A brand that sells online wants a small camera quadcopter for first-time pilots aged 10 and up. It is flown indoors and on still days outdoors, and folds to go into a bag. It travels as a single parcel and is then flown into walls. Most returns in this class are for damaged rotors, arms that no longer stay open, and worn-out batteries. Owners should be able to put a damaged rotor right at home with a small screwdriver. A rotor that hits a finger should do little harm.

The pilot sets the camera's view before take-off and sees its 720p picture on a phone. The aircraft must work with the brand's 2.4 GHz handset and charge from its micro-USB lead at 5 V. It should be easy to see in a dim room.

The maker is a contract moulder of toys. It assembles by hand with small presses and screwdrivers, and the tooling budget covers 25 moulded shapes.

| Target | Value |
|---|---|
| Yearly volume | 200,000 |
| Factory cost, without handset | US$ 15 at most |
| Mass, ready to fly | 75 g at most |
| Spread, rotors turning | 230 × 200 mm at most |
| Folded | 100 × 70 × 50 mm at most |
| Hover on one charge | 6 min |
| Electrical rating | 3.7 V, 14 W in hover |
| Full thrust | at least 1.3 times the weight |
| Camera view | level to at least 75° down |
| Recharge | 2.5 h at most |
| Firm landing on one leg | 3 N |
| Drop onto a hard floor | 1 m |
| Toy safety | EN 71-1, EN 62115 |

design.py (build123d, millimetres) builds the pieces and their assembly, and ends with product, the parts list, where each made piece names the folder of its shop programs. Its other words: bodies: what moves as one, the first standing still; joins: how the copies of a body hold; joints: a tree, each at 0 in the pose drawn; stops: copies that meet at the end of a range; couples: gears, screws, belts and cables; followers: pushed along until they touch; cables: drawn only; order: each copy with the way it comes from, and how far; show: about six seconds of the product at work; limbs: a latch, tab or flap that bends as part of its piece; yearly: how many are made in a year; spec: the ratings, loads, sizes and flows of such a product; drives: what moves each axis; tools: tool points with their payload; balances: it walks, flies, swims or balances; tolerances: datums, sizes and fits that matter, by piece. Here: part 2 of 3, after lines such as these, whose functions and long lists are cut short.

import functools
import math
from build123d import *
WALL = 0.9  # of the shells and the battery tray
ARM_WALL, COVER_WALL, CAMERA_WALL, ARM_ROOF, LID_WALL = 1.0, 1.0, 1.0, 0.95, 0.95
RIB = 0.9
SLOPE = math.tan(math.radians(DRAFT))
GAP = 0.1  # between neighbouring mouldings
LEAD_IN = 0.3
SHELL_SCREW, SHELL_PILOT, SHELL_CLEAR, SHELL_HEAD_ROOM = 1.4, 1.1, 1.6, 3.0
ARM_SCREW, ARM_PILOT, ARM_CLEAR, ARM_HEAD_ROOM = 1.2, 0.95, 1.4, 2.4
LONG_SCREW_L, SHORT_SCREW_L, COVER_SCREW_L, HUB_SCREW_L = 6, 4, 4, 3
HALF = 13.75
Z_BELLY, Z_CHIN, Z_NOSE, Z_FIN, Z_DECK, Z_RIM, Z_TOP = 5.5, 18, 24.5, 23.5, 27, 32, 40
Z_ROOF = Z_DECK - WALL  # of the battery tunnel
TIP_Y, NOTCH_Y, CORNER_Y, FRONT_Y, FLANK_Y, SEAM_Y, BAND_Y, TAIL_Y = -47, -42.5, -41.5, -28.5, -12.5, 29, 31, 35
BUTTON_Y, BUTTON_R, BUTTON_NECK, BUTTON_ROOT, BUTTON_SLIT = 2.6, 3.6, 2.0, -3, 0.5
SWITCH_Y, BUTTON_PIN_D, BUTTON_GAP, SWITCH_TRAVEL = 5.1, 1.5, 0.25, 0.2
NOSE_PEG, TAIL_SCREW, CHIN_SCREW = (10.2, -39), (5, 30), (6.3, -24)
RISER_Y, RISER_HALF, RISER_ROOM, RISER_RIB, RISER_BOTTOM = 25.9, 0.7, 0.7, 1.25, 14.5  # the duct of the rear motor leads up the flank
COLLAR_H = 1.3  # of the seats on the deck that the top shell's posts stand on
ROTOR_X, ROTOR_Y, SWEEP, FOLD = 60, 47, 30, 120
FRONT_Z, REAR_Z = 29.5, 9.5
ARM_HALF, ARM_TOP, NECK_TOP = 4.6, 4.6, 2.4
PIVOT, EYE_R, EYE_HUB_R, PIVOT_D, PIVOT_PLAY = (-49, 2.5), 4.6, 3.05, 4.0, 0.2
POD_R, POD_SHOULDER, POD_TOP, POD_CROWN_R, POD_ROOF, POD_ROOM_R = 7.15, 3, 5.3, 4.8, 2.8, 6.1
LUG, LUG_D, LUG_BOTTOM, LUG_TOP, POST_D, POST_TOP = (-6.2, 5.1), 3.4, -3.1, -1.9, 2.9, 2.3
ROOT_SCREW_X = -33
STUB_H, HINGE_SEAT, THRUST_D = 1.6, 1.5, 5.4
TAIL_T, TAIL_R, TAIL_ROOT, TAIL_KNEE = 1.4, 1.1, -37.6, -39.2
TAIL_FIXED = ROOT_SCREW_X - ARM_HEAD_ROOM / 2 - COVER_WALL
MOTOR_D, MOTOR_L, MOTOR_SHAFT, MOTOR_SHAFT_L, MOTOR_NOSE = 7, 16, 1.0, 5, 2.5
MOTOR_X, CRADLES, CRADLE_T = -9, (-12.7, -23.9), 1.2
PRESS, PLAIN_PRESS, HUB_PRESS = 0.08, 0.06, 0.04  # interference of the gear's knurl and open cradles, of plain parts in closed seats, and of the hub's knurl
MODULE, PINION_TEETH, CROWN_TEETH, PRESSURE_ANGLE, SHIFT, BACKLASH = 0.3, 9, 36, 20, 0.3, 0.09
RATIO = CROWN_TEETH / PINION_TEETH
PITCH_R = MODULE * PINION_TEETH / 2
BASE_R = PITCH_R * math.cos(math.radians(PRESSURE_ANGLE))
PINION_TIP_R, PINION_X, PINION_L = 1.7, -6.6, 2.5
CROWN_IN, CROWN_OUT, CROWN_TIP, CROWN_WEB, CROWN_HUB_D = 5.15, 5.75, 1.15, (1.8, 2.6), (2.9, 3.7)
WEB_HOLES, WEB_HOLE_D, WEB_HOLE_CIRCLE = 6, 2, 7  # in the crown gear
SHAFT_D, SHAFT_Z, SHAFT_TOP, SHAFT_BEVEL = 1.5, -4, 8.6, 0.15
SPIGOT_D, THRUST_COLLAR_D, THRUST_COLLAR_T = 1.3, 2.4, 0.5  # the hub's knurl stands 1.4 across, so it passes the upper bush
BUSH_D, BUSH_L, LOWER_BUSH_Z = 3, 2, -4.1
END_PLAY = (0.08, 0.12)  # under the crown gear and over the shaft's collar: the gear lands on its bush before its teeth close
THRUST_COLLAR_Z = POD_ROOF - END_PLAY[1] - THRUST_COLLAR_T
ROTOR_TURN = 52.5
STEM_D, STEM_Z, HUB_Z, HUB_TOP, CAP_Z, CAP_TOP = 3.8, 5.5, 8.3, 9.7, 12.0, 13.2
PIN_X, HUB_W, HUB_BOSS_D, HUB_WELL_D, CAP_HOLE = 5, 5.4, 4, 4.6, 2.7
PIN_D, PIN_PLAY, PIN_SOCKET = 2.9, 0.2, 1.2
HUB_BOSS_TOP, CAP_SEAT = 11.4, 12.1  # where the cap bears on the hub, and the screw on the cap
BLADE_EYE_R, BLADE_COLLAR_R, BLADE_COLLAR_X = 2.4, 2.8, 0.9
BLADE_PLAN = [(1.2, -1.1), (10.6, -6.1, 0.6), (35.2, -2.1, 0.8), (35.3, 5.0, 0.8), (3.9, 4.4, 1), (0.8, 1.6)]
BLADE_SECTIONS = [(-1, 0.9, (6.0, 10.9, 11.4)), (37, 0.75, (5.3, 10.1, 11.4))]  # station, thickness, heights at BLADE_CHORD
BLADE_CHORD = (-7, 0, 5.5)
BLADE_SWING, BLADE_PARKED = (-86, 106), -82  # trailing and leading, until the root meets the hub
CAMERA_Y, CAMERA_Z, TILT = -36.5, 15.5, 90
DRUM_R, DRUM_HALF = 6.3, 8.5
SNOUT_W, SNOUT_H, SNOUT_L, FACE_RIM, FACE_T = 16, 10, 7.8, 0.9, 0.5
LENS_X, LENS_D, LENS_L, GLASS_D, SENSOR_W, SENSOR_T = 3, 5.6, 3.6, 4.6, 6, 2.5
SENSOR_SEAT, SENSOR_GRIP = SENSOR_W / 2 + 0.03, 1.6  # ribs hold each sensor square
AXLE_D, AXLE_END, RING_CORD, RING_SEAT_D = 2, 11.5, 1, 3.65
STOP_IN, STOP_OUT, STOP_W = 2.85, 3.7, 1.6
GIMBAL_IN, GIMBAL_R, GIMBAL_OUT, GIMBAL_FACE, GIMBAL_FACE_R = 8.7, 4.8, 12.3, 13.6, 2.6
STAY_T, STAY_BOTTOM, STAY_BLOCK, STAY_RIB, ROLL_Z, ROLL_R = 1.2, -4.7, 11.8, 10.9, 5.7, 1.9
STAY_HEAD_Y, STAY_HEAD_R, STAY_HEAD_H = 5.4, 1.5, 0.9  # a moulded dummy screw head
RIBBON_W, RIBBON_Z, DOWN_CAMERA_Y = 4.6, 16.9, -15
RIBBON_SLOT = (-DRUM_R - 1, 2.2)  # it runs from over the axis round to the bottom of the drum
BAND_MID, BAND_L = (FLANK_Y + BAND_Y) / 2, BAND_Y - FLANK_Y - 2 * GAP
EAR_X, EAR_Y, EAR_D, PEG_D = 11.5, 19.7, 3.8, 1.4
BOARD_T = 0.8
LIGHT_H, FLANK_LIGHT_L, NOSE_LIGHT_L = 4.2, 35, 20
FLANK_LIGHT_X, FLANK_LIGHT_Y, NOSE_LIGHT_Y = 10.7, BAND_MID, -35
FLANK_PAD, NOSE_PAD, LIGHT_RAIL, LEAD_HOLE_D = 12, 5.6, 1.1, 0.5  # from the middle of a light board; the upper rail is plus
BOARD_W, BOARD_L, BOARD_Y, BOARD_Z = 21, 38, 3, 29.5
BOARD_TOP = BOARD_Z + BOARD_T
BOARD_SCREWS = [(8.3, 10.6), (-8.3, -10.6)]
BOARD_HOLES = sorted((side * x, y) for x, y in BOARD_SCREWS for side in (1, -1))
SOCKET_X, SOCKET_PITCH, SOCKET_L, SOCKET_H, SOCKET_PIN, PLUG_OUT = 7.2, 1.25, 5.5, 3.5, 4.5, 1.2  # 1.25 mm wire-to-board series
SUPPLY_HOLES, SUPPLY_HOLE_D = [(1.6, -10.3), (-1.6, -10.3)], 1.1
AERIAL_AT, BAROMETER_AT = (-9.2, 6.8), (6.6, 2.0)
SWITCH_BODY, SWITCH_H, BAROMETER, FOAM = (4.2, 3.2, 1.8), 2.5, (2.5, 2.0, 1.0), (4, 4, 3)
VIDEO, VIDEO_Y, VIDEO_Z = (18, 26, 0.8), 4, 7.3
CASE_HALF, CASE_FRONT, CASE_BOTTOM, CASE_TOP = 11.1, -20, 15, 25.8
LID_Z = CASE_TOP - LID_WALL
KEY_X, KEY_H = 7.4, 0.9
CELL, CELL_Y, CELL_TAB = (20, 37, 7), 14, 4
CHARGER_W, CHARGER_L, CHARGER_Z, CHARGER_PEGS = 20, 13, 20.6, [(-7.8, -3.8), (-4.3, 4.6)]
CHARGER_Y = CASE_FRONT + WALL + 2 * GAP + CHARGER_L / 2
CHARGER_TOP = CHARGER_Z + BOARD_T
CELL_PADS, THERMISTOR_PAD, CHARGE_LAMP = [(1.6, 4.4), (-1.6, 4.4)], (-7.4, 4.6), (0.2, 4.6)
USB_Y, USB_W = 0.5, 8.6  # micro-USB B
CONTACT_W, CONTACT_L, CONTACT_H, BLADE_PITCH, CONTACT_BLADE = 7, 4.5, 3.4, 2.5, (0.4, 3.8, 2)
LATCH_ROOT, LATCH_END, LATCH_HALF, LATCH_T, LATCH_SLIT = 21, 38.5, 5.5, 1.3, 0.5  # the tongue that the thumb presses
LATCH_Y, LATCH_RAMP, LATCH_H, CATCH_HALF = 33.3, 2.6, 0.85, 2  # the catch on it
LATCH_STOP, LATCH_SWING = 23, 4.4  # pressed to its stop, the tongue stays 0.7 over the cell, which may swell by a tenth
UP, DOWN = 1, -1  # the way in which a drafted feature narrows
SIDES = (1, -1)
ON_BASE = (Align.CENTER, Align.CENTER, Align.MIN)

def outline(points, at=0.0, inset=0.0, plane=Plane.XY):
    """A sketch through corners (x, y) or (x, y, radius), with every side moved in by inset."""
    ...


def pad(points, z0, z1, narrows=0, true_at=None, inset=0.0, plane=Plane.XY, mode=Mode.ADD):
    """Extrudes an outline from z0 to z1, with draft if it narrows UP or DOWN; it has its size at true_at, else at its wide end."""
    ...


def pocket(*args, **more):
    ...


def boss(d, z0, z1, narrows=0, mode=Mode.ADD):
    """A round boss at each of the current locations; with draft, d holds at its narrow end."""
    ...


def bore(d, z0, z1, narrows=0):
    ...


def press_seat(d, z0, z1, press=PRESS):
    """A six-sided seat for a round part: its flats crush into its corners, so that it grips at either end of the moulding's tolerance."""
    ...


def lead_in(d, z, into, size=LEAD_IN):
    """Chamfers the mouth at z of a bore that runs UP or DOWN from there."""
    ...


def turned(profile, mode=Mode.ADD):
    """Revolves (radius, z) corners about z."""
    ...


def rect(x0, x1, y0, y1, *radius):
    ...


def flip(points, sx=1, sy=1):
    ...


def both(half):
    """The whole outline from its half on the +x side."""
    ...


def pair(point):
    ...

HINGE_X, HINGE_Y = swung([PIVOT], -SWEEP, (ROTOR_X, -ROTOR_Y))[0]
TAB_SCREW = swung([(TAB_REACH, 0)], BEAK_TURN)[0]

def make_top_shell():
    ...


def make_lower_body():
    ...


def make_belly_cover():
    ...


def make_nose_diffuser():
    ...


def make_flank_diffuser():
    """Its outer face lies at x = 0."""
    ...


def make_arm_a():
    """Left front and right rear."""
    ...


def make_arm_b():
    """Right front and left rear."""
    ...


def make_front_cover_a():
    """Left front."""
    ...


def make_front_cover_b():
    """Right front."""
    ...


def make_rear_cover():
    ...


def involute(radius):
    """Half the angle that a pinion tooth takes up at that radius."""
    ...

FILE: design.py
def make_pinion():
    root = PITCH_R + (SHIFT - 1.25) * MODULE
    flank = [BASE_R + (PINION_TIP_R - BASE_R) * k / 2 for k in range(3)]
    at = lambda radius, angle: (radius * math.cos(angle), radius * math.sin(angle))
    with BuildPart() as pinion:
        with BuildSketch():
            with BuildLine():
                for tooth in range(PINION_TEETH):
                    mid, pitch = 2 * math.pi * tooth / PINION_TEETH, 2 * math.pi / PINION_TEETH
                    for side in SIDES:
                        Line(at(root, mid + side * involute(BASE_R)), at(BASE_R, mid + side * involute(BASE_R)))
                        ThreePointArc(*[at(r, mid + side * involute(r)) for r in flank])
                    ThreePointArc(*[at(PINION_TIP_R, mid + k * involute(PINION_TIP_R)) for k in (-1, 0, 1)])
                    ThreePointArc(at(root, mid + involute(BASE_R)), at(root, mid + pitch / 2), at(root, mid + pitch - involute(BASE_R)))
            make_face()
        extrude(amount=PINION_L)
        press_seat(MOTOR_SHAFT, 0, PINION_L, PLAIN_PRESS)
        lead_in(MOTOR_SHAFT - 2 * PLAIN_PRESS, 0, UP, 0.15)
    return pinion.part


def crown_section(radius):
    """A crown tooth cut across at that radius: there it is a rack that rolls on the pinion at radius / RATIO."""
    rolls = radius / RATIO
    thickness = 2 * math.pi * radius / CROWN_TEETH - 2 * rolls * involute(rolls) - BACKLASH
    lean = math.tan(math.acos(BASE_R / rolls))
    return outline(both([(thickness / 2 + (z - rolls) * lean, z) for z in (CROWN_TIP, CROWN_WEB[0])]), radius, plane=Plane.YZ)


def make_crown_gear():
    with BuildPart() as tooth:
        loft([crown_section(CROWN_IN), crown_section(CROWN_OUT)], ruled=True)
    bottom = LOWER_BUSH_Z + BUSH_L + END_PLAY[0]
    with BuildPart() as gear:
        boss(2 * (CROWN_OUT + 0.05), *CROWN_WEB)
        with Locations((0, 0, bottom)):
            Cone(CROWN_HUB_D[0] / 2, CROWN_HUB_D[1] / 2, CROWN_WEB[0] - bottom, align=ON_BASE)
        with PolarLocations(0, CROWN_TEETH, 180 / CROWN_TEETH):
            add(tooth.part)
        with PolarLocations(WEB_HOLE_CIRCLE / 2, WEB_HOLES):
            bore(WEB_HOLE_D, *CROWN_WEB)
        lead_in(THRUST_COLLAR_D + GAP, CROWN_WEB[1], DOWN, CROWN_WEB[1] - THRUST_COLLAR_Z)  # the shaft's collar seats on the floor of this recess
        press_seat(SHAFT_D, bottom, THRUST_COLLAR_Z)
        lead_in(SHAFT_D - 2 * PRESS, THRUST_COLLAR_Z, DOWN)
    return gear.part


def shaft_profile():
    """(radius, height) from the shaft's foot up."""
    r, spigot, collar, collar_top = SHAFT_D / 2, SPIGOT_D / 2, THRUST_COLLAR_D / 2, THRUST_COLLAR_Z + THRUST_COLLAR_T
    corners = [(0, SHAFT_Z), (r - SHAFT_BEVEL, SHAFT_Z), (r, SHAFT_Z + SHAFT_BEVEL), (r, THRUST_COLLAR_Z), (collar, THRUST_COLLAR_Z), (collar, collar_top), (r, collar_top),
               (r, STEM_Z - 0.3), (spigot, STEM_Z), (spigot, SHAFT_TOP - SHAFT_BEVEL), (spigot - SHAFT_BEVEL, SHAFT_TOP), (0, SHAFT_TOP)]
    return [(radius, z - SHAFT_Z) for radius, z in corners]


def make_rotor_shaft():
    """The crown gear is pressed up to the collar, which takes the lift to the upper bush; gear seat and spigot are knurled."""
    with BuildPart() as shaft:
        turned(shaft_profile())
    return shaft.part


# Rotors

def hub_plate(z):
    with BuildSketch(Plane.XY.offset(z)) as plate:
        SlotCenterToCenter(2 * PIN_X, HUB_W)
    return plate.sketch


def make_hub():
    """It is pressed on for good, down to the shaft's end."""
    with BuildPart() as hub:
        extrude(hub_plate(HUB_Z), HUB_TOP - HUB_Z)
        boss(STEM_D, STEM_Z, HUB_Z)
        boss(HUB_BOSS_D, HUB_TOP, HUB_BOSS_TOP)
        with Locations(pair((PIN_X, 0))):  # sockets of the cap's pins
            boss(HUB_WELL_D, HUB_Z - 1, HUB_Z)
            bore(PIN_D + 0.05, HUB_TOP - PIN_SOCKET - 0.2, HUB_TOP)
            lead_in(PIN_D + 0.05, HUB_TOP, DOWN, 0.2)
        press_seat(SPIGOT_D, STEM_Z, SHAFT_TOP, HUB_PRESS)
        lead_in(SPIGOT_D - 2 * HUB_PRESS, STEM_Z, UP)
        bore(ARM_PILOT, SHAFT_TOP, HUB_BOSS_TOP)
    return hub.part


def make_hub_cap():
    """One screw in its middle holds it; with that out, it lifts off and frees both blades."""
    with BuildPart() as cap:
        extrude(hub_plate(CAP_Z), CAP_TOP - CAP_Z)
        fillet(cap.faces().sort_by(Axis.Z)[-1].edges(), 0.3)
        boss(HUB_BOSS_D, HUB_BOSS_TOP, CAP_Z)
        with Locations(pair((PIN_X, 0))):
            boss(PIN_D, HUB_TOP - PIN_SOCKET, CAP_Z)
        chamfer(cap.edges().group_by(Axis.Z)[0], LEAD_IN)
        with Locations(pair((PIN_X, 0))):  # cored out
            bore(PIN_D - 2 * WALL, HUB_TOP - PIN_SOCKET, CAP_Z)
        bore(CAP_HOLE, CAP_SEAT, CAP_TOP)
        bore(ARM_CLEAR, HUB_BOSS_TOP, CAP_SEAT)
    return cap.part


def blade_sheet(below, above):
    """The cambered, twisted sheet that a blade is cut from; below and above are shares of its thickness."""
    sections = []
    for x, thickness, heights in BLADE_SECTIONS:
        with BuildSketch(Plane.YZ.offset(x)) as section:
            with BuildLine():
                under, over = ([(y, z + share * thickness) for y, z in zip(BLADE_CHORD, heights)] for share in (-below, above))
                ThreePointArc(*under)
                Line(under[-1], over[-1])
                ThreePointArc(*over[::-1])
                Line(over[0], under[0])
            make_face()
        sections.append(section.sketch)
    return Solid.make_loft([s.wire() for s in sections], ruled=True)


@functools.cache
def make_blade_a():
    """For the rotors that turn anticlockwise, seen from above; its origin lies on its pin."""
    with BuildPart() as blade:
        add(blade_sheet(0.5, 0.5))
        pad(BLADE_PLAN, 0, CAP_TOP, mode=Mode.INTERSECT)
        boss(2 * BLADE_EYE_R, HUB_TOP + PIN_PLAY / 2, CAP_Z - PIN_PLAY / 2)
        with Locations((BLADE_COLLAR_X, 0)):
            boss(2 * BLADE_COLLAR_R, HUB_TOP + 0.7, CAP_Z - 0.4)
        bore(PIN_D + PIN_PLAY, 0, CAP_TOP)
    return blade.part


def make_blade_b():
    """For the rotors that turn clockwise."""
    with BuildPart() as blade:
        add(mirror(make_blade_a(), Plane.XZ, mode=Mode.PRIVATE))
    return blade.part


# Camera: the head looks along its -y

FORWARD = Plane.XZ  # its offsets run toward the lens
SIDEWAYS = Location((0, 0, 0), (0, 90, 0))  # turns z onto the tilt axis


def oval(at, inset=0.0):
    with BuildSketch(FORWARD.offset(at)) as sketch:
        SlotOverall(SNOUT_W - 2 * inset, SNOUT_H - 2 * inset)
    return sketch.sketch


@functools.cache
def drum_half(way, inset=0.0):
    """The front (1) or rear (-1) half of the drum."""
    with BuildPart() as half:
        Cylinder(DRUM_R - inset, 2 * DRUM_HALF + 2, rotation=(0, 90, 0))
        pad(rect(-DRUM_HALF, DRUM_HALF, -10, 10), *sorted((0, way * 8)), way, 0, inset, FORWARD, Mode.INTERSECT)
        if not inset:
            fillet(half.edges().filter_by(GeomType.LINE, reverse=True), 0.4)
    return half.part


def make_camera_front():
    wall_at = SNOUT_L - FACE_T - CAMERA_WALL
    shoulder = SNOUT_L - FACE_T - GAP - LENS_L
    with BuildPart() as head:
        add(drum_half(1))
        loft([oval(1, -(SNOUT_L - 1) * SLOPE), oval(SNOUT_L)], ruled=True)
        fillet(head.faces().sort_by(Axis.Y)[0].edges(), 0.6)
        extrude(oval(SNOUT_L - FACE_T, FACE_RIM), FACE_T, mode=Mode.SUBTRACT)
        with BuildPart(mode=Mode.SUBTRACT):
            add(drum_half(1, CAMERA_WALL))
            pocket(rect(LENS_X - 3.6, DRUM_HALF, -7, 7), shoulder, SNOUT_L, DOWN, plane=FORWARD)
            pad(rect(-SNOUT_W / 2 + 1.3, LENS_X - 3.7, -2.8, 2.8, 2), 1, wall_at, UP, plane=FORWARD)
            for x in (LENS_X - 2, LENS_X + 2):
                for way in SIDES:
                    pocket(flip(rect(x - 0.6, x + 0.6, SENSOR_SEAT, DRUM_R), sy=way), shoulder - SENSOR_GRIP, shoulder, plane=FORWARD)
        with Locations(FORWARD.location * Location((LENS_X, 0, 0))):
            bore(LENS_D + GAP, 1, SNOUT_L, UP)
        for side in SIDES:  # stub axles and tilt stops
            with Locations(Location((0, 0, 0), (0, side * 90, 0))):
                boss(AXLE_D, DRUM_HALF - CAMERA_WALL, AXLE_END - LEAD_IN)
                with Locations((0, 0, AXLE_END - LEAD_IN)):
                    Cone(AXLE_D / 2, AXLE_D / 2 - LEAD_IN, LEAD_IN, align=ON_BASE)
            stop = [(0, STOP_IN), (0, STOP_OUT), (-STOP_W / 2, STOP_OUT), (-STOP_W, STOP_OUT - 0.3), (-STOP_W, STOP_IN)]
            pad(stop, *sorted((side * (DRUM_HALF - WALL / 2), side * (GIMBAL_IN + 1))), plane=Plane.YZ)
    return head.part


def make_camera_back():
    with BuildPart() as back:
        add(drum_half(-1))
        add(drum_half(-1, CAMERA_WALL), mode=Mode.SUBTRACT)
        Cylinder(AXLE_D / 2 + 0.03, 2 * AXLE_END, rotation=(0, 90, 0), mode=Mode.SUBTRACT)
        pocket(rect(-RIBBON_W / 2, RIBBON_W / 2, *RIBBON_SLOT), -DRUM_R - 1, 0, DOWN, 0, plane=FORWARD)
    return back.part


def make_faceplate():
    with BuildPart() as plate:
        with BuildSketch():
            SlotOverall(SNOUT_W - 2 * FACE_RIM - 2 * GAP, SNOUT_H - 2 * FACE_RIM - 2 * GAP)
        extrude(amount=FACE_T)
        with Locations((LENS_X, 0)):
            bore(LENS_D + 2 * GAP, 0, FACE_T)
    return plate.part


@functools.cache
def make_left_cheek():
    """A dummy gimbal motor, whose stay is trapped in a notch of the chin."""
    wall, stay_out, stay_top = FRONT_Y - CAMERA_Y, GIMBAL_IN + STAY_T, Z_CHIN - CAMERA_Z
    with BuildPart() as stop_slot:
        with Locations(SIDEWAYS):
            boss(2 * STOP_OUT + 0.4, GIMBAL_IN, GIMBAL_IN + 1.2)
            bore(2 * STOP_IN - 0.2, GIMBAL_IN, GIMBAL_IN + 1.2)
        pad(rect(-5, 0, -STOP_W, 5), GIMBAL_IN, GIMBAL_OUT, plane=Plane.YZ, mode=Mode.INTERSECT)
    with BuildPart() as coring:
        with Locations(SIDEWAYS):
            boss(2 * STOP_OUT, GIMBAL_IN, GIMBAL_OUT - 0.7)
            bore(2 * STOP_IN - 0.2, GIMBAL_IN, GIMBAL_OUT)
        pocket(rect(-5, WALL + GAP, -STOP_W - WALL - GAP, 5), GIMBAL_IN, GIMBAL_OUT, plane=Plane.YZ)
    with BuildPart() as cheek:
        profile = [(GIMBAL_IN, 0), (GIMBAL_IN, GIMBAL_R), (GIMBAL_OUT, GIMBAL_R - (GIMBAL_OUT - GIMBAL_IN) * SLOPE), (GIMBAL_FACE, GIMBAL_FACE_R), (GIMBAL_FACE, 0)]
        revolve(outline(profile), Axis.X)
        stay = [(2, STAY_BOTTOM + 1), (4.5, STAY_BOTTOM), (wall + 2.2, STAY_BOTTOM), (wall + 2.2, stay_top), (wall, stay_top), (wall, ROLL_Z + ROLL_R), (-0.5, ROLL_Z + ROLL_R), (-0.5, 4.3), (2, 4)]
        pad(stay, GIMBAL_IN, stay_out, plane=Plane.YZ)
        pad(rect(wall - 2.4, wall + 0.05, STAY_BOTTOM, stay_top), stay_out, STAY_BLOCK, plane=Plane.YZ)
        pad(rect(wall - 3.4, wall - 2.4, STAY_BOTTOM + 0.3, stay_top), stay_out, STAY_RIB, plane=Plane.YZ)
        head = [(0, stay_top), (STAY_HEAD_R, stay_top), (STAY_HEAD_R, stay_top + STAY_HEAD_H, 0.5), (0, stay_top + STAY_HEAD_H)]
        upright = Axis((stay_out, STAY_HEAD_Y, 0), (0, 0, 1))
        revolve(outline([(STAY_HEAD_Y + r, *rest) for r, *rest in head], stay_out, plane=Plane.YZ), upright, -180)
        pad(rect(wall + 1.2, wall + 2.2, STAY_BOTTOM, stay_top), stay_out, STAY_BLOCK - 0.5, plane=Plane.YZ)
        roll = [(0, -0.5), (ROLL_R - 0.6, -0.5), (ROLL_R, 0.3), (ROLL_R, 2.2), (ROLL_R - 0.3, 2.4), (ROLL_R - 0.3, wall), (0, wall)]
        axis = Axis((stay_out, 0, ROLL_Z), (0, 1, 0))
        revolve(outline([(stay_out + r, y) for r, y in roll], ROLL_Z).rotate(axis, -90), axis, 180)
        with Locations(SIDEWAYS):
            bore(AXLE_D + 0.2, GIMBAL_IN, AXLE_END + 0.3)
            bore(RING_SEAT_D, GIMBAL_IN, GIMBAL_IN + RING_CORD + 0.3)
        add([stop_slot.part, coring.part], mode=Mode.SUBTRACT)
    return cheek.part


def make_right_cheek():
    with BuildPart() as cheek:
        add(mirror(make_left_cheek(), Plane.YZ, mode=Mode.PRIVATE))
    return cheek.part



CASE_PLAN = rect(-CASE_HALF, CASE_HALF, CASE_FRONT, TAIL_Y, 1.5)
PEGS = [(x, CHARGER_Y + y) for x, y in CHARGER_PEGS]


# Notches in the tray's rim, each with its floor: for the blade socket, the charging socket and the tongue
NOTCHES = [(rect(-CONTACT_W / 2 - GAP, CONTACT_W / 2 + GAP, CASE_FRONT - 1, CASE_FRONT + 2), CHARGER_TOP - GAP),
           (rect(CASE_HALF - 2, CASE_HALF + 1, CHARGER_Y + USB_Y - USB_W / 2, CHARGER_Y + USB_Y + USB_W / 2), CHARGER_TOP - 0.6),
           (rect(-LATCH_HALF - LATCH_SLIT, LATCH_HALF + LATCH_SLIT, TAIL_Y - 2, LATCH_END + 1), LATCH_STOP)]


def make_battery_tray():
    floor, grip_half, grip_z = CASE_BOTTOM + WALL, LATCH_HALF + LATCH_SLIT + WALL, LATCH_STOP - WALL
    with BuildPart() as tray:
        pad(CASE_PLAN, CASE_BOTTOM, LID_Z, DOWN)
        pad(rect(-grip_half, grip_half, TAIL_Y - WALL / 2, LATCH_END), grip_z, LID_Z)  # a finger under this grip and the thumb on the tongue pinch and pull
        pad(rect(-grip_half, grip_half, LATCH_END - WALL, LATCH_END), grip_z - 0.8, grip_z)
        pad(rect(KEY_X - RIB / 2, KEY_X + RIB / 2, CASE_FRONT + 1, TAIL_Y - 0.2), CASE_BOTTOM - KEY_H, CASE_BOTTOM)
        pocket([(CASE_FRONT, CASE_BOTTOM), (CASE_FRONT + 0.6, CASE_BOTTOM), (CASE_FRONT, CASE_BOTTOM + 0.6)], -CASE_HALF, CASE_HALF, plane=Plane.YZ)
        pocket(CASE_PLAN, floor, LID_Z, DOWN, inset=WALL)
        for plan, z in NOTCHES:
            pocket(plan, z, LID_Z, DOWN, z)
        with Locations(PEGS + [(5.2, CHARGER_Y + USB_Y)]):
            boss(2.4, floor, CHARGER_Z, UP)
        with Locations(PEGS):
            boss(PEG_D, CHARGER_Z, CHARGER_TOP + 0.3)
        front, back = CELL_Y - CELL[1] / 2 + CELL_TAB - 0.2, CELL_Y + CELL[1] / 2 + 0.2  # in a crash, ribs stop the cell's body and spare its tabs
        pad(rect(-CASE_HALF + WALL / 2, CASE_HALF - WALL / 2, front - RIB, front), floor, floor + 1.3)
        for x in (-7.5, -2.5, 2.5, 7.5):
            pad(rect(x - RIB / 2, x + RIB / 2, back, TAIL_Y - WALL / 2), floor, floor + 3)
    return tray.part


def make_battery_lid():
    lip, tab = LID_Z - 0.8, LATCH_END - 1.2
    with BuildPart() as lid:
        pad(CASE_PLAN, LID_Z, CASE_TOP)
        for side in SIDES:  # the lips that locate it
            for y0, y1 in ((CHARGER_Y + 7, CHARGER_Y + 13), (CELL_Y - 3, CELL_Y + 3), (TAIL_Y - 7.5, TAIL_Y - 1.5)):
                pad(flip(rect(CASE_HALF - WALL - 0.05 - RIB, CASE_HALF - WALL - 0.05, y0, y1), side), lip, LID_Z)
            pad(flip(rect(CONTACT_W / 2 + 1, CASE_HALF - 2, CASE_FRONT + WALL + 0.05, CASE_FRONT + WALL + 0.05 + RIB), side), lip, LID_Z)
            pocket(flip(rect(LATCH_HALF, LATCH_HALF + LATCH_SLIT, LATCH_ROOT, TAIL_Y), side), LID_Z, CASE_TOP)
        pad(rect(-LATCH_HALF, LATCH_HALF, LATCH_ROOT - 3, LATCH_END, 0.8), CASE_TOP - LATCH_T, CASE_TOP)
        pad(rect(1 - LATCH_HALF, LATCH_HALF - 1, tab, tab + RIB), CASE_TOP, CASE_TOP + 0.5)
        catch = [(LATCH_Y - LATCH_RAMP, CASE_TOP), (LATCH_Y, CASE_TOP), (LATCH_Y, CASE_TOP + LATCH_H), (LATCH_Y - 0.7, CASE_TOP + LATCH_H)]
        pad(catch, -CATCH_HALF, CATCH_HALF, plane=Plane.YZ)
        with Locations((CHARGE_LAMP[0], CHARGER_Y + CHARGE_LAMP[1])):
            bore(1.2, LID_Z, CASE_TOP)
    return lid.part



def socket_pins(poles):
    return [((k - (poles - 1) / 2) * SOCKET_PITCH, 0) for k in range(poles)]


# Reference, poles, x, and the edge that it faces
SOCKETS = {"left front": (2, SOCKET_X, -1), "right front": (2, -SOCKET_X, -1), "left rear": (2, SOCKET_X, 1), "right rear": (2, -SOCKET_X, 1), "lights": (2, 0, 1), "video": (4, 0, -1)}
CONTACT_PINS = [(side * BLADE_PITCH / 2, -CHARGER_L / 2 + 4.6) for side in SIDES]


def make_flight_board():
    with BuildPart() as board:
        pad(rect(-BOARD_W / 2, BOARD_W / 2, -BOARD_L / 2, BOARD_L / 2, 1), 0, BOARD_T)
        with Locations(BOARD_HOLES):
            bore(SHELL_CLEAR, 0, BOARD_T)
        with Locations(SUPPLY_HOLES):
            bore(SUPPLY_HOLE_D, 0, BOARD_T)
        with Locations([(x + pin, edge * (BOARD_L / 2 - SOCKET_PIN)) for poles, x, edge in SOCKETS.values() for pin, _ in socket_pins(poles)] + [AERIAL_AT]):
            bore(LEAD_HOLE_D, 0, BOARD_T)
    return board.part


def make_charger_board():
    with BuildPart() as board:
        pad(rect(-CHARGER_W / 2, CHARGER_W / 2, -CHARGER_L / 2, CHARGER_L / 2, 1), 0, BOARD_T)
        with Locations(CHARGER_PEGS):
            bore(PEG_D + GAP, 0, BOARD_T)
        with Locations(CONTACT_PINS):
            bore(SUPPLY_HOLE_D, 0, BOARD_T)
    return board.part


def light_board(length, pads_at):
    with BuildPart() as board:
        pad(rect(-length / 2, length / 2, -LIGHT_H / 2, LIGHT_H / 2, 0.5), 0, BOARD_T)
        with GridLocations(2 * pads_at, 2 * LIGHT_RAIL, 2, 2):
            bore(LEAD_HOLE_D, 0, BOARD_T)
    return board.part


def make_flank_light():
    return light_board(FLANK_LIGHT_L, FLANK_PAD)


def make_nose_light():
    return light_board(NOSE_LIGHT_L, NOSE_PAD)


# Bought parts

def screw(d, length):
    """A pan-head thread-forming screw with a cross recess."""
    head, high = round(1.9 * d, 1), round(0.83 * d, 2)
    with BuildPart() as part:
        turned([(0, -length), (0.1 * d, -length), (d / 2, 0.8 * d - length), (d / 2, 0), (head / 2, 0), (head / 2, high, 0.4 * high), (0, high)])
        with PolarLocations(0, 2, 0, 180):
            with Locations((0, 0, high)):
                Box(0.55 * head, 0.25 * d, high, mode=Mode.SUBTRACT)
    return part.part


def make_motor_can():
    with BuildPart() as can:
        boss(MOTOR_D, -MOTOR_L, 0)
        fillet(can.edges().group_by(Axis.Z)[-1], 0.4)
        boss(MOTOR_NOSE, 0, 0.5)
        bore(MOTOR_D - 1, -MOTOR_L, -MOTOR_L + 0.4)
        bore(MOTOR_SHAFT + 0.06, 2 - MOTOR_L, 0.5)
    return can.part


def make_motor_shaft():
    with BuildPart() as shaft:
        boss(MOTOR_SHAFT, 3 - MOTOR_L, MOTOR_SHAFT_L)
        chamfer(shaft.edges().group_by(Axis.Z)[-1], 0.1)
    return shaft.part


def make_bush():
    with BuildPart() as bush:
        boss(BUSH_D, 0, BUSH_L)
        chamfer(bush.edges().filter_by(GeomType.CIRCLE), 0.1)
        bore(SHAFT_D + 0.05, 0, BUSH_L)
    return bush.part


def make_friction_ring():
    with BuildPart() as ring:
        Torus((AXLE_D + RING_CORD) / 2, RING_CORD / 2)
    return ring.part


def make_camera_module():
    """Its shoulder lies at z = 0, and it looks along z."""
    with BuildPart() as module:
        pad(rect(-SENSOR_W / 2, SENSOR_W / 2, -SENSOR_W / 2, SENSOR_W / 2), -SENSOR_T, 0)
        boss(LENS_D, 0, LENS_L)
        lead_in(GLASS_D - 0.6, LENS_L, DOWN, 0.5)
        with BuildSketch(Plane.XZ):
            with BuildLine():
                glass = RadiusArc((0, LENS_L - 0.05), (GLASS_D / 2 - 0.4, LENS_L - 0.5), GLASS_D)
                Polyline(glass @ 1, (0, LENS_L - 0.5), glass @ 0)
            make_face()
        revolve(axis=Axis.Z)
    return module.part


def make_video_module():
    width, length, thickness = VIDEO
    with BuildPart() as module:
        pad(rect(-width / 2, width / 2, -length / 2, length / 2, 0.8), 0, thickness)
        pad(rect(-5, 5, -4, 9), thickness, thickness + 1.6)  # shield
        for x in (-3.5, 3.5):  # ribbon sockets
            pad(rect(x - 3, x + 3, 0.5 - length / 2, 4 - length / 2), thickness, thickness + 1.2)
    return module.part


def socket(poles):
    """Its mouth lies at y = 0 and faces -y."""
    half = (poles - 1) * SOCKET_PITCH / 2 + 1.5
    with BuildPart() as part:
        pad(rect(-half, half, 0, SOCKET_L), 0, SOCKET_H)
        pocket(rect(0.45 - half, half - 0.45, 0, 3), 0.7, SOCKET_H - 0.5)
        pocket(rect(-0.4, 0.4, 0, 3), 0.7, SOCKET_H - 0.2)  # keyway
        with Locations([(x, SOCKET_PIN) for x, _ in socket_pins(poles)]):
            boss(0.4, -BOARD_T - 0.6, 0)
    return part.part


def plug(poles):
    half = (poles - 1) * SOCKET_PITCH / 2 + 1.5
    with BuildPart() as part:
        pad(rect(0.43 - half, half - 0.43, 0, 2.9), 0.7, SOCKET_H - 0.5)  # tight in the socket
        pad(rect(-0.35, 0.35, 0, 2.9), 0.7, SOCKET_H - 0.25)  # key
        pad(rect(-half, half, -PLUG_OUT, 0), 0.4, SOCKET_H - 0.2)
    return part.part

def make_switch():
    with BuildPart() as switch:
        Box(*SWITCH_BODY, align=ON_BASE)
        bore(2.1, SWITCH_BODY[2] - 0.5 - SWITCH_TRAVEL, SWITCH_H)
    return switch.part


def make_switch_plunger():
    with BuildPart() as plunger:
        boss(2, SWITCH_BODY[2] - 0.5, SWITCH_H)
    return plunger.part


def block(size):
    with BuildPart() as part:
        Box(*size, align=ON_BASE)
    return part.part


def make_foam_pad():
    # Open-cell; only its rim is glued, pressed down on the board, so that the port breathes. It stands unsqueezed on the barometer
    return block(FOAM)


def make_cell():
    width, length, thickness = CELL
    with BuildPart() as cell:
        with Locations((0, CELL_TAB / 2, 0)):
            Box(width, length - CELL_TAB, thickness, align=ON_BASE)
        fillet(cell.edges().filter_by(Axis.Y), 2)
        pad(rect(1 - width / 2, width / 2 - 1, -length / 2, CELL_TAB - length / 2), 1.5, thickness - 1.5)  # protection board under tape
    return cell.part


def make_contact_block():
    """Its face lies at y = 0, the underside of its blades' housing at z = 0."""
    high = Z_DECK - CHARGER_TOP
    with BuildPart() as part:
        pad(rect(-CONTACT_W / 2, CONTACT_W / 2, -CONTACT_L, 0), 0, high)
        pad(rect(-CONTACT_W / 2 - 1, CONTACT_W / 2 + 1, -CONTACT_L - 1, -2), high, high + 2)
        with Locations([(side * BLADE_PITCH / 2, CONTACT_BLADE[1] / 2, CONTACT_H / 2) for side in SIDES]):
            Box(*CONTACT_BLADE)
    return part.part


def make_battery_socket():
    """Its face lies at y = 0."""
    pin_y = CHARGER_Y + CONTACT_PINS[0][1] - CASE_FRONT
    with BuildPart() as part:
        pad(rect(-CONTACT_W / 2, CONTACT_W / 2, 0, pin_y + 1), 0, CONTACT_H)
        with Locations([(side * BLADE_PITCH / 2, 2, CONTACT_H / 2) for side in SIDES]):
            Box(CONTACT_BLADE[0], 4.2, CONTACT_BLADE[2] + 0.4, mode=Mode.SUBTRACT)
        with Locations([(x, pin_y) for x, _ in CONTACT_PINS]):
            boss(0.9, -BOARD_T - 1, 0)
    return part.part


# Places

# Name, side, end, hand. Diagonal arms are alike; diagonal rotors turn the same way, so that it yaws without rolling,
# and each rear rotor therefore takes the blades of the front rotor across from it
CORNERS = [("left front", 1, -1, 1), ("right front", -1, -1, -1), ("left rear", 1, 1, -1), ("right rear", -1, 1, 1)]
ARMS = [Location((side * ROTOR_X, end * ROTOR_Y, FRONT_Z if end < 0 else REAR_Z), (0, 0, 90 - side * (90 - end * SWEEP))) for _, side, end, _ in CORNERS]
ROTORS = [Location(arm.position, (0, 0, 90 - side * (90 + end * ROTOR_TURN))) for arm, (_, side, end, _) in zip(ARMS, CORNERS)]
PINS = [[rotor * Rot(0, 0, turn) * Pos(PIN_X, 0, 0) for turn in (0, 180)] for rotor in ROTORS]
MOTORS = [arm * Pos(MOTOR_X, 0, 0) * SIDEWAYS for arm in ARMS]
HEAD = Pos(0, CAMERA_Y, CAMERA_Z)
FROM_BELOW = Rot(180, 0, 0)
SOCKET_PLACES = {name: Location((x, BOARD_Y + edge * BOARD_L / 2, BOARD_TOP), (0, 0, 90 + 90 * edge)) for name, (_, x, edge) in SOCKETS.items()}
TWO_POLE = [place for name, place in SOCKET_PLACES.items() if SOCKETS[name][0] == 2]
COVER_SCREWS = [LUG, (LUG[0], -LUG[1]), (ROOT_SCREW_X, 0)]
COVER_SCREW_PLACES = [(arm, at) for arm in ARMS for at in COVER_SCREWS] + [(arm, (TAB_SCREW[0], side * TAB_SCREW[1])) for arm, side in zip(ARMS, SIDES)]
LONG_SCREWS = [(*at, z) for point, z in (((HINGE_X, HINGE_Y), Z_DECK - HINGE_SEAT), ((HINGE_X, -HINGE_Y), Z_BELLY)) for at in pair(point)]
SHORT_SCREWS = [Pos(x, BOARD_Y + y, BOARD_TOP) for x, y in BOARD_SCREWS]
SHORT_SCREWS += [Pos(*at, z) * FROM_BELOW for point, z in ((TAIL_SCREW, Z_DECK + COLLAR_H - WALL), (CHIN_SCREW, Z_CHIN - WALL)) for at in pair(point)]
LIGHT_Z = Z_DECK + LIGHT_H / 2

if __name__ == "__main__":
    arm_a, arm_b, rear_cover = make_arm_a(), make_arm_b(), make_rear_cover()
    motor_can, motor_shaft, pinion, crown_gear = make_motor_can(), make_motor_shaft(), make_pinion(), make_crown_gear()
    rotor_shaft, bush, hub, hub_cap, blade_a, blade_b = make_rotor_shaft(), make_bush(), make_hub(), make_hub_cap(), make_blade_a(), make_blade_b()
    flank_diffuser, flank_light, camera_module, friction_ring = make_flank_diffuser(), make_flank_light(), make_camera_module(), make_friction_ring()
    long_screw, short_screw = screw(SHELL_SCREW, LONG_SCREW_L), screw(SHELL_SCREW, SHORT_SCREW_L)
    cover_screw, hub_screw = screw(ARM_SCREW, COVER_SCREW_L), screw(ARM_SCREW, HUB_SCREW_L)
    lead_socket, lead_plug = socket(2), plug(2)
    assembly = Compound(children=[
        Location() * make_lower_body(),  # Lower body-1
        Location() * make_top_shell(),  # Top shell-1
        Location() * make_belly_cover(),  # Belly cover-1
        Location() * make_nose_diffuser(),  # Nose diffuser-1
        *[Location((side * HALF, BAND_MID, Z_DECK), (0, 0, 90 - 90 * side)) * flank_diffuser for side in SIDES],  # Flank diffuser
        Location((0, NOSE_LIGHT_Y, LIGHT_Z), (90, 0, 0)) * make_nose_light(),  # Nose light-1
        *[Location((side * FLANK_LIGHT_X, FLANK_LIGHT_Y, LIGHT_Z), (90, side * 90, 0)) * flank_light for side in SIDES],  # Flank light
        Location((0, BOARD_Y, BOARD_Z)) * make_flight_board(),  # Flight board-1
        *[place * lead_socket for place in TWO_POLE],  # Lead socket
        *[place * lead_plug for place in TWO_POLE],  # Lead plug
        SOCKET_PLACES["video"] * socket(4),  # Video socket-1
        SOCKET_PLACES["video"] * plug(4),  # Video plug-1
        Location((0, SWITCH_Y, BOARD_TOP)) * make_switch(),  # Power switch-1
        Location((0, SWITCH_Y, BOARD_TOP)) * make_switch_plunger(),  # Switch plunger-1
        Location((BAROMETER_AT[0], BOARD_Y + BAROMETER_AT[1], BOARD_TOP)) * block(BAROMETER),  # Barometer-1
        Location((BAROMETER_AT[0], BOARD_Y + BAROMETER_AT[1], BOARD_TOP + BAROMETER[2])) * make_foam_pad(),  # Barometer foam-1
        Location((0, CASE_FRONT, CHARGER_TOP)) * make_contact_block(),  # Contact block-1
        Location((0, VIDEO_Y, VIDEO_Z)) * make_video_module(),  # Video module-1
        HEAD * make_left_cheek(),  # Left cheek-1
        HEAD * make_right_cheek(),  # Right cheek-1
        HEAD * make_camera_front(),  # Camera front-1
        HEAD * make_camera_back(),  # Camera back-1
        HEAD * Location((0, FACE_T - SNOUT_L, 0), (90, 0, 0)) * make_faceplate(),  # Faceplate-1
        HEAD * Location((LENS_X, FACE_T + GAP + LENS_L - SNOUT_L, 0), (90, 0, 0)) * camera_module,  # Camera module-1
        Location((0, DOWN_CAMERA_Y, Z_BELLY + 0.3 + LENS_L), (180, 0, 0)) * camera_module,  # Camera module-2
        *[HEAD * Pos(side * (GIMBAL_IN + 0.6), 0, 0) * SIDEWAYS * friction_ring for side in SIDES],  # Friction ring
        Location() * make_battery_tray(),  # Battery tray-1
        Location() * make_battery_lid(),  # Battery lid-1
        Location((0, CELL_Y, CASE_BOTTOM + WALL)) * make_cell(),  # Cell-1
        Location((0, CHARGER_Y, CHARGER_Z)) * make_charger_board(),  # Charger board-1
        Location((0, CASE_FRONT, CHARGER_TOP)) * make_battery_socket(),  # Battery socket-1
        *[ARMS[k] * arm_a for k in (0, 3)],  # Arm A
        *[ARMS[k] * arm_b for k in (1, 2)],  # Arm B
        ARMS[0] * make_front_cover_a(),  # Front cover A-1
        ARMS[1] * make_front_cover_b(),  # Front cover B-1
        *[arm * rear_cover for arm in ARMS[2:]],  # Rear cover
        *[place * motor_can for place in MOTORS],  # Motor
        *[place * motor_shaft for place in MOTORS],  # Motor shaft
        *[arm * Pos(PINION_X, 0, 0) * SIDEWAYS * Rot(0, 0, 180) * pinion for arm in ARMS],  # Pinion
        *[arm * crown_gear for arm in ARMS],  # Crown gear
        *[arm * Pos(0, 0, SHAFT_Z) * rotor_shaft for arm in ARMS],  # Rotor shaft
        *[arm * Pos(0, 0, z) * bush for z in (POD_ROOF, LOWER_BUSH_Z) for arm in ARMS],  # Bush
        *[rotor * hub for rotor in ROTORS],  # Hub
        *[rotor * hub_cap for rotor in ROTORS],  # Hub cap
        *[pin * blade_a for k in (0, 3) for pin in PINS[k]],  # Blade A
        *[pin * blade_b for k in (1, 2) for pin in PINS[k]],  # Blade B
        *[rotor * Pos(0, 0, CAP_SEAT) * hub_screw for rotor in ROTORS],  # Hub screw
        *[arm * Pos(x, y, LUG_BOTTOM) * FROM_BELOW * cover_screw for arm, (x, y) in COVER_SCREW_PLACES],  # Cover screw
        *[Pos(at) * FROM_BELOW * long_screw for at in LONG_SCREWS],  # Long screw
        *[place * short_screw for place in SHORT_SCREWS],  # Short screw
    ])


# Product

def spot(place, x=0, y=0, z=0):
    return [round(v, 3) for v in (place * Pos(x, y, z)).position]


def heading(place, x=0, y=0, z=0):
    return [round(b - a, 3) for a, b in zip(spot(place), spot(place, x, y, z))]


def copies(name, *numbers):
    return [f"{name}-{n}" for n in numbers]


def put(names, way=None, travel=20):
    return {"put": [names] if isinstance(names, str) else names, **({"from": way, "travel": travel} if way else {})}


def cable(d, finish, way):
    """way: (body, point) from end to end."""
    points = [Vector(*point) for _, point in way]
    runs = [(b - a).normalized() for a, b in zip(points, points[1:])]
    tangents = [(a + b).normalized() for a, b in zip(runs[:1] + runs, runs + runs[-1:])]
    return {"d": d, "finish": finish, "through": [[body, [round(v, 2) for v in p], [round(v, 3) for v in t]] for (body, _), p, t in zip(way, points, tangents)]}


def twin(d, colours, way, body="frame"):
    """Two leads side by side; way: (point, the step from it to the first lead)."""
    return [cable(d, colour + " pvc", [(body, Vector(*p) + Vector(*step) * side) for p, step in way]) for side, colour in zip(SIDES, colours)]


ABOVE, BELOW = [0, 0, 1], [0, 0, -1]
LEAD_D, SUPPLY_D = 0.6, 1.1  # AWG 28 and 22, thin-walled
PLUG_Z, FRONT_PLUG, REAR_PLUG = BOARD_TOP + SOCKET_H / 2, BOARD_Y - BOARD_L / 2 - PLUG_OUT, BOARD_Y + BOARD_L / 2 + PLUG_OUT
STACKED, ABREAST, IN_LINE, AT_PLUG = (0, 0, 0.32), (0.35, 0, 0), (0, 0.35, 0), (SOCKET_PITCH / 2, 0, 0)

# A motor's leads pass the root screw, wrap round the eye's hub and lie in a slack loop in the body
ARM_WAY = [((MOTOR_X - MOTOR_L + 0.4, 0, 0), (0, 1.2, 0)), ((-26.5, 0, 0), (0, 1, 0.1)), ((-30.5, -1.5, 0), (0, 0.2, 0.35)), ((ROOT_SCREW_X, -2.5, 0), STACKED),
           ((-40, -2.8, -0.3), STACKED), ((-44, -2.4, -1.4), STACKED), ((-46.5, -1.6, -1.72), STACKED), ((PIVOT[0], -1.2, -1.72), STACKED)]
FRONT_WAY = [((13, -20.4, 27.8), STACKED), ((9.8, -18.9, 27.9), STACKED), ((6.6, -20, 28.1), (0.2, 0.1, 0.3)), ((6, -23.4, 29.2), ABREAST),
             ((6.6, -24.6, 31.6), ABREAST), ((7.1, -22.2, 33), ABREAST), ((SOCKET_X, -19, PLUG_Z + 0.1), AT_PLUG), ((SOCKET_X, FRONT_PLUG, PLUG_Z), AT_PLUG)]
REAR_WAY = [((13, 20.4, 7.8), STACKED), ((9.8, 19.3, 7.9), STACKED), ((6.6, 21, 8), STACKED), ((7.2, 24.6, 8.6), (0, 0.2, 0.3)), ((11, RISER_Y, 10), IN_LINE),
            *[((HALF - WALL - RISER_ROOM / 2, RISER_Y, z), IN_LINE) for z in (RISER_BOTTOM - 1, RISER_BOTTOM + 1, Z_ROOF - 1.5, Z_ROOF)], ((12.3, RISER_Y, 27.2), IN_LINE),
            ((12.25, RISER_Y, 30.8), IN_LINE), ((11.2, 26.1, 32.7), IN_LINE), ((8.9, 26.6, 32.7), (-0.1, 0.35, 0)),
            ((7.4, 25.4, PLUG_Z), (-0.4, 0.15, 0)), ((SOCKET_X, REAR_PLUG, PLUG_Z), (-SOCKET_PITCH / 2, 0, 0))]

bodies, joins, joints, stops, couples, followers, limbs, drives, cables, order = {"frame": []}, [], [], [], [], [], [], [], [], []
for k, (name, side, end, hand) in enumerate(CORNERS):
    n, place, letter, second = k + 1, ARMS[k], "A" if hand > 0 else "B", int(end > 0)
    arm, cover = f"Arm {letter}-{1 + second}", f"Rear cover-{1 + k % 2}" if second else f"Front cover {letter}-1"
    blades = copies(f"Blade {letter}", 1 + 2 * second, 2 + 2 * second)
    cheek = "Belly cover-1" if second else "Lower body-1"
    motor, spindle, pinion_n, crown, shaft, hub_n, cap = (f"{piece}-{n}" for piece in ("Motor", "Motor shaft", "Pinion", "Crown gear", "Rotor shaft", "Hub", "Hub cap"))
    upper_bush, lower_bush = copies("Bush", n, n + 4)
    cover_screws, hub_screw_n = copies("Cover screw", 3 * n - 2, 3 * n - 1, 3 * n), f"Hub screw-{n}"
    cover_screws += [] if second else copies("Cover screw", 3 * len(ARMS) + n)
    bodies |= {f"{name} arm": [arm, cover, motor, upper_bush, lower_bush, *cover_screws], f"{name} rotor": [shaft, crown, hub_n, cap, hub_screw_n], f"{name} motor": [spindle, pinion_n]}
    joins += [[a, b, "press"] for a, b in ((upper_bush, arm), (lower_bush, cover), (motor, arm), (pinion_n, spindle), (crown, shaft), (hub_n, shaft))]

    # To fold, the rotor is turned along its arm and the outer blade is swung aside; nothing locks the order, but the rear arms fold first
    parked = {f"{name} rotor": side * end * (SWEEP + ROTOR_TURN) * hand + 4, f"{name} blade 1": BLADE_PARKED}
    behind = CORNERS[k % 2 + 2][0]
    first = {} if second else {f"{behind} rotor": -(SWEEP + ROTOR_TURN) + 4, f"{behind} blade 1": BLADE_PARKED, f"{behind} fold": FOLD}
    joints += [{"name": f"{name} fold", "type": "hinge", "on": "frame", "moves": f"{name} arm", "at": spot(place, PIVOT[0], hand * PIVOT[1]), "axis": [0, 0, hand],
                "range": [0, FOLD], "holds_by": [cover, cheek], "lifted": True, "after": first | parked},
               {"name": f"{name} rotor", "type": "hinge", "on": f"{name} arm", "moves": f"{name} rotor", "at": spot(place), "axis": [0, 0, hand]},
               {"name": f"{name} motor", "type": "hinge", "on": f"{name} arm", "moves": f"{name} motor", "at": spot(place), "axis": heading(place, hand)}]
    stops += [{"joint": f"{name} fold", "at": at, "between": [arm, "Lower body-1"]} for at in (0, FOLD)]
    for j, (blade, pin) in enumerate(zip(blades, PINS[k]), 1):
        bodies[f"{name} blade {j}"] = [blade]
        joints.append({"name": f"{name} blade {j}", "type": "hinge", "on": f"{name} rotor", "moves": f"{name} blade {j}", "at": spot(pin, z=HUB_TOP), "axis": [0, 0, hand],
                       "range": list(BLADE_SWING), "holds_by": "load"})
    couples.append({"follows": f"{name} motor", "drive": f"{name} rotor", "ratio": RATIO, "between": [pinion_n, crown]})
    # Hover takes 7200 rpm, 2.2 mN m and 1.2 A at each rotor. With 0.08 ohm in the pack and 0.12 in each motor's branch,
    # full throttle at 3.7 V gives 8900 rpm and 3.3 mN m at 1.75 A, and 1.5 times the weight in all; at 3.5 V it is 1.4 times
    drives.append({"joint": f"{name} rotor", "by": [motor, spindle], "rated": 0.0024, "peak": 0.0033, "speed": 53000, "brake": False})
    limbs.append({"name": f"{name} detent", "of": cover, "box": [[PIVOT[0], -ARM_HALF, -ARM_TOP - GAP], [TAIL_FIXED - GAP, ARM_HALF, 0]],
                  "at": spot(place, TAIL_FIXED - GAP, 0, TAIL_T / 2 - ARM_TOP), "axis": heading(place, 0, 1), "range": [0, 5]})
    followers.append({"joint": f"{name} detent", "between": [f"{name} detent", cheek], "toward": -1})
    # The plus lead, white or red, leaves the same terminal of like motors and ends on pin 1 of its socket: on the left the pair takes half a twist
    for wire, colour in zip(SIDES, ("white", "black") if hand > 0 else ("red", "blue")):
        twist = -side * wire
        inside = [(f"{name} arm", spot(place, p[0], hand * (p[1] + s[1] * wire), p[2] + s[2] * twist)) for p, s in ARM_WAY]
        beyond = [("frame", Vector(side * p[0], p[1], p[2]) + Vector(side * s[0], s[1], s[2]) * twist) for p, s in (REAR_WAY if second else FRONT_WAY)]
        cables.append(cable(LEAD_D, colour + " pvc", inside + beyond))
    order += [{"group": f"{name} gear", "steps": [put(shaft), put(crown, BELOW, 10)]},
              {"group": f"{name} motor", "steps": [put([motor, spindle]), put(pinion_n, heading(place, 1), 8)]},
              {"group": f"{name} cover", "steps": [put(cover), put(lower_bush, ABOVE, 8)]},
              {"group": f"{name} rotor", "steps": [put(cap), put(blades, BELOW, 10), put(hub_n, BELOW, 12), put(hub_screw_n, ABOVE, 10)]},
              {"group": f"{name} arm", "steps": [put(arm), put(upper_bush, BELOW, 12), put(f"@{name} gear", BELOW), put(f"@{name} motor", BELOW, 12),
                                                 put(f"@{name} cover", BELOW, 10), put(cover_screws, BELOW, 10), put(f"@{name} rotor", ABOVE, 10)]}]

bodies |= {"camera": ["Camera front-1", "Camera back-1", "Faceplate-1", "Camera module-1", *copies("Friction ring", 1, 2)], "plunger": ["Switch plunger-1"],
           "battery": ["Battery tray-1", "Battery lid-1", "Cell-1", "Charger board-1", "Battery socket-1"]}
joins += [[part, "Flight board-1", "solder"] for part in [*copies("Lead socket", 1, 2, 3, 4, 5), "Video socket-1", "Power switch-1", "Barometer-1"]]
joins += [[f"Lead plug-{n}", f"Lead socket-{n}", "press"] for n in range(1, 6)]  # the plugs hold by their friction locks
joins += [[light, "Lower body-1", "glue"] for light in ["Nose light-1", *copies("Flank light", 1, 2)]]
joins += [["Video plug-1", "Video socket-1", "press"], ["Barometer foam-1", "Barometer-1", "glue"], ["Contact block-1", "Lower body-1", "glue"],
          ["Video module-1", "Belly cover-1", "glue"], ["Camera module-2", "Belly cover-1", "glue"], ["Camera module-1", "Camera front-1", "glue"],
          ["Camera back-1", "Camera front-1", "glue"], ["Faceplate-1", "Camera front-1", "glue"], ["Battery lid-1", "Battery tray-1", "weld"],
          ["Cell-1", "Battery tray-1", "glue"], ["Charger board-1", "Battery tray-1", "glue"], ["Battery socket-1", "Charger board-1", "solder"]]  # cell and video module lie on adhesive tape
joints += [{"name": "camera tilt", "type": "hinge", "on": "frame", "moves": "camera", "at": spot(HEAD), "axis": [1, 0, 0], "range": [0, TILT], "holds_by": ["Friction ring-1", "Left cheek-1"]},
           {"name": "battery", "type": "slide", "on": "frame", "moves": "battery", "at": [0, TAIL_Y, CASE_BOTTOM], "axis": [0, 1, 0], "range": [0, TAIL_Y - CASE_FRONT + 6],
            "comes_out": True, "holds_by": ["battery catch", "Lower body-1"], "after": {"battery catch": LATCH_SWING}},
           {"name": "switch", "type": "slide", "on": "frame", "moves": "plunger", "at": [0, SWITCH_Y, BOARD_TOP], "axis": BELOW, "range": [0, SWITCH_TRAVEL]}]
stops += [{"joint": "camera tilt", "at": at, "between": ["Camera front-1", "Left cheek-1"]} for at in (0, TILT)]
stops.append({"joint": "battery", "at": 0, "between": ["Battery socket-1", "Contact block-1"]})
BUTTON_SWING = math.degrees((BUTTON_GAP + SWITCH_TRAVEL) / (SWITCH_Y - BUTTON_ROOT + BUTTON_PIN_D / 2))
limbs += [{"name": "battery catch", "of": "Battery lid-1", "box": [[-LATCH_HALF - 0.2, LATCH_ROOT + 0.2, LATCH_STOP], [LATCH_HALF + 0.2, LATCH_END + 0.2, Z_DECK]],
           "at": [0, LATCH_ROOT + 0.2, CASE_TOP - LATCH_T / 2], "axis": [-1, 0, 0], "range": [0, LATCH_SWING]},
          {"name": "button", "of": "Top shell-1", "box": [[-BUTTON_R - 0.2, BUTTON_ROOT + 0.2, Z_RIM], [BUTTON_R + 0.2, BUTTON_Y + BUTTON_R + 0.2, Z_TOP + 1]],
           "at": [0, BUTTON_ROOT + 0.2, Z_TOP - WALL / 2], "axis": [-1, 0, 0], "range": [0, round(BUTTON_SWING, 2)]}]
followers.append({"joint": "switch", "between": ["Switch plunger-1", "button"], "toward": -1})

# The light boards hang in one chain: left flank, nose, right flank. Red runs from pin 1 of the socket along the upper rails, and the leads lie over the band
ON_PADS, FACE_X, FACE_Y, OVER_BAND = (0, 0, LIGHT_RAIL), FLANK_LIGHT_X + BOARD_T + LEAD_D / 2, NOSE_LIGHT_Y - BOARD_T - LEAD_D / 2, Z_RIM + 0.8
REAR_PADS, FRONT_PADS = FLANK_LIGHT_Y + FLANK_PAD, FLANK_LIGHT_Y - FLANK_PAD
cables += twin(LEAD_D, ("red", "black"), [((0, REAR_PLUG, PLUG_Z), AT_PLUG), ((0.5, 25.4, 32.5), (0.4, -0.15, 0)), ((3.2, 26.6, 33.8), (0, -0.35, 0)), ((7.4, 24.6, 34.5), (-0.2, -0.3, 0)),
                                          ((10.7, REAR_PADS + 1.2, 33.4), (0, -0.35, 0)), ((11.95, REAR_PADS + 0.45, 31.6), (0, -0.35, 0.3)), ((FACE_X, REAR_PADS, LIGHT_Z), ON_PADS)])
for side in SIDES:
    cables += twin(LEAD_D, ("red", "black"), [((side * FACE_X, FRONT_PADS, LIGHT_Z), ON_PADS), ((side * 11.9, FRONT_PADS - 0.8, 31.6), (0, 0.35, 0.4)),
                                              *[((side * 12.1, y, OVER_BAND), STACKED) for y in (FRONT_PADS - 3, FRONT_PADS - 6, FRONT_Y)], ((side * 10.6, -33.4, OVER_BAND), STACKED),
                                              ((side * 8, FACE_Y + 0.4, OVER_BAND), STACKED), ((side * (NOSE_PAD + 0.8), FACE_Y - 0.15, 31.6), (-side * 0.35, 0, 0.4)),
                                              ((side * NOSE_PAD, FACE_Y, LIGHT_Z), ON_PADS)])
SUPPLY_X, SUPPLY_Y = SUPPLY_HOLES[0][0], BOARD_Y + SUPPLY_HOLES[0][1]
cables += twin(SUPPLY_D, ("red", "black"), [((0, y, z), (SUPPLY_X, 0, 0)) for y, z in ((CASE_FRONT - 2, 28), (-16, 27.9), (-11, 27.6), (SUPPLY_Y - 1.1, 28.1), (SUPPLY_Y, BOARD_Z))])
cables += twin(SUPPLY_D, ("red", "black"), [((0, y, CHARGER_Z - SUPPLY_D / 2), (CELL_PADS[0][0], 0, 0)) for y in (CELL_Y - CELL[1] / 2, CHARGER_Y + CELL_PADS[0][1])], "battery")
cables.append(cable(LEAD_D, "yellow pvc", [("battery", (THERMISTOR_PAD[0], y, CHARGER_Z - LEAD_D / 2)) for y in (CELL_Y - CELL[1] / 2, CHARGER_Y + THERMISTOR_PAD[1])]))
VIDEO_FRONT, VIDEO_TOP = VIDEO_Y - VIDEO[1] / 2, VIDEO_Z + VIDEO[2]
# The video lead's loop lets its plug go up through the deck before the lower body is set down
cables += [cable(1.3, "grey pvc", [("frame", p) for p in ((7.2, VIDEO_FRONT + 5.5, VIDEO_TOP + 0.65), (6.8, 4, 10.6), (0, 10, 12), (-6.8, 4, 12), (-7.6, -8, 11.4), (-8, -15, 11),
                                                          (-10.2, -20, 12.8), (-10.6, -23.4, 18), (-10.4, -23.8, 26), (-9.8, -26.2, 31), (-5.6, -29.6, 33), (-0.8, -27.2, 33), (0, -22, PLUG_Z + 0.1), (0, FRONT_PLUG, PLUG_Z))]),
           # The camera's ribbon bends at the tilt axis, leaves the drum clear of both ends of its slot, and hangs in a loop in the chin
           cable(0.3, "amber polyimide", [("camera", spot(HEAD, LENS_X, FACE_T + GAP + LENS_L + SENSOR_T - SNOUT_L)), ("camera", spot(HEAD, LENS_X - 0.6, 0.2)),
                                          *[("frame", p) for p in ((0.4, CAMERA_Y + 4, RIBBON_Z - 0.7), (0, FRONT_Y, RIBBON_Z), (0, -26, 16.3), (0, -24.9, 13.6), (0, -24.5, 10.6), (0, -22.6, 9.1),
                                                                   (0, -20.8, 10.6), (0, -19.2, 12.9), (-1.5, -13.2, 13.3), (-3.3, -10.4, 11.2), (-3.5, VIDEO_FRONT + 0.5, VIDEO_TOP + 0.6))]]),
           cable(0.3, "amber polyimide", [("frame", p) for p in ((1.5, DOWN_CAMERA_Y + SENSOR_W / 2, 11), (2.6, -10.8, 10.2), (3.5, VIDEO_FRONT + 0.5, VIDEO_TOP + 0.6))]),
           # The wire aerials of the radio and of the video module end free
           cable(0.5, "white pvc", [("frame", p) for p in ((AERIAL_AT[0], BOARD_Y + AERIAL_AT[1], BOARD_TOP), (AERIAL_AT[0] + 0.2, 9.4, 33), (-8.2, 6, 36), (-7.5, -6, 36.6), (-7.5, -18, 36))]),
           cable(0.8, "black pvc", [("frame", p) for p in ((-7, VIDEO_Y + 9.5, VIDEO_TOP + 0.4), (-9.6, 10.5, 9.4), (-11.6, 5, 10), (-11.8, -2, 10), (-11.8, -16, 10))])]

order += [{"group": "flight board", "steps": [put("Flight board-1"), put([*copies("Lead socket", 1, 2, 3, 4, 5), "Video socket-1", "Barometer-1"], ABOVE, 8),
                                              put(["Power switch-1", "Switch plunger-1"], ABOVE, 8), put("Barometer foam-1", ABOVE, 8)]},
          {"group": "camera", "steps": [put("Camera front-1"), put("Camera module-1", [0, 1, 0], 12), put("Camera back-1", [0, 1, 0], 10), put("Faceplate-1", [0, -1, 0], 5),
                                        put("Friction ring-1", [1, 0, 0], 6), put("Friction ring-2", [-1, 0, 0], 6), put("Left cheek-1", [1, 0, 0], 8), put("Right cheek-1", [-1, 0, 0], 8)]},
          {"group": "charger", "steps": [put("Charger board-1"), put("Battery socket-1", ABOVE, 8)]},
          {"group": "battery", "steps": [put("Battery tray-1"), put("Cell-1", ABOVE, 12), put("@charger", ABOVE, 12), put("Battery lid-1", ABOVE, 8)]},
          # It is stacked upright: each arm stands on its stub and its own foot, and the next shell is screwed down over it at once
          put("Belly cover-1"), put(["Video module-1", "Camera module-2"], ABOVE, 25), put("@camera", ABOVE, 25), put("@left rear arm", ABOVE, 25), put("@right rear arm", ABOVE, 25),
          put("Lower body-1", ABOVE, 30), put(copies("Long screw", 3, 4) + copies("Short screw", 5, 6), BELOW, 25),
          put("Contact block-1", ABOVE, 15), put(["Nose diffuser-1", *copies("Flank diffuser", 1, 2)], ABOVE, 12),
          put(["Nose light-1", *copies("Flank light", 1, 2)], ABOVE, 12), put("@flight board", ABOVE, 12), put(copies("Short screw", 1, 2), ABOVE, 10),
          put("@left front arm", ABOVE, 45), put("@right front arm", ABOVE, 45),
          # The plugs are crimped on their leads beforehand and come in with the arms, the lights and the belly cover
          *[{"put": plugs, "path": [[0, edge * 3.5, 0], [0, 0, 12]]} for plugs, edge in (([*copies("Lead plug", 1, 2), "Video plug-1"], -1), (copies("Lead plug", 3, 4, 5), 1))],
          put("Top shell-1", ABOVE, 20), put(copies("Long screw", 1, 2) + copies("Short screw", 3, 4), BELOW, 35),
          put("@battery", [0, 1, 0], 62)]
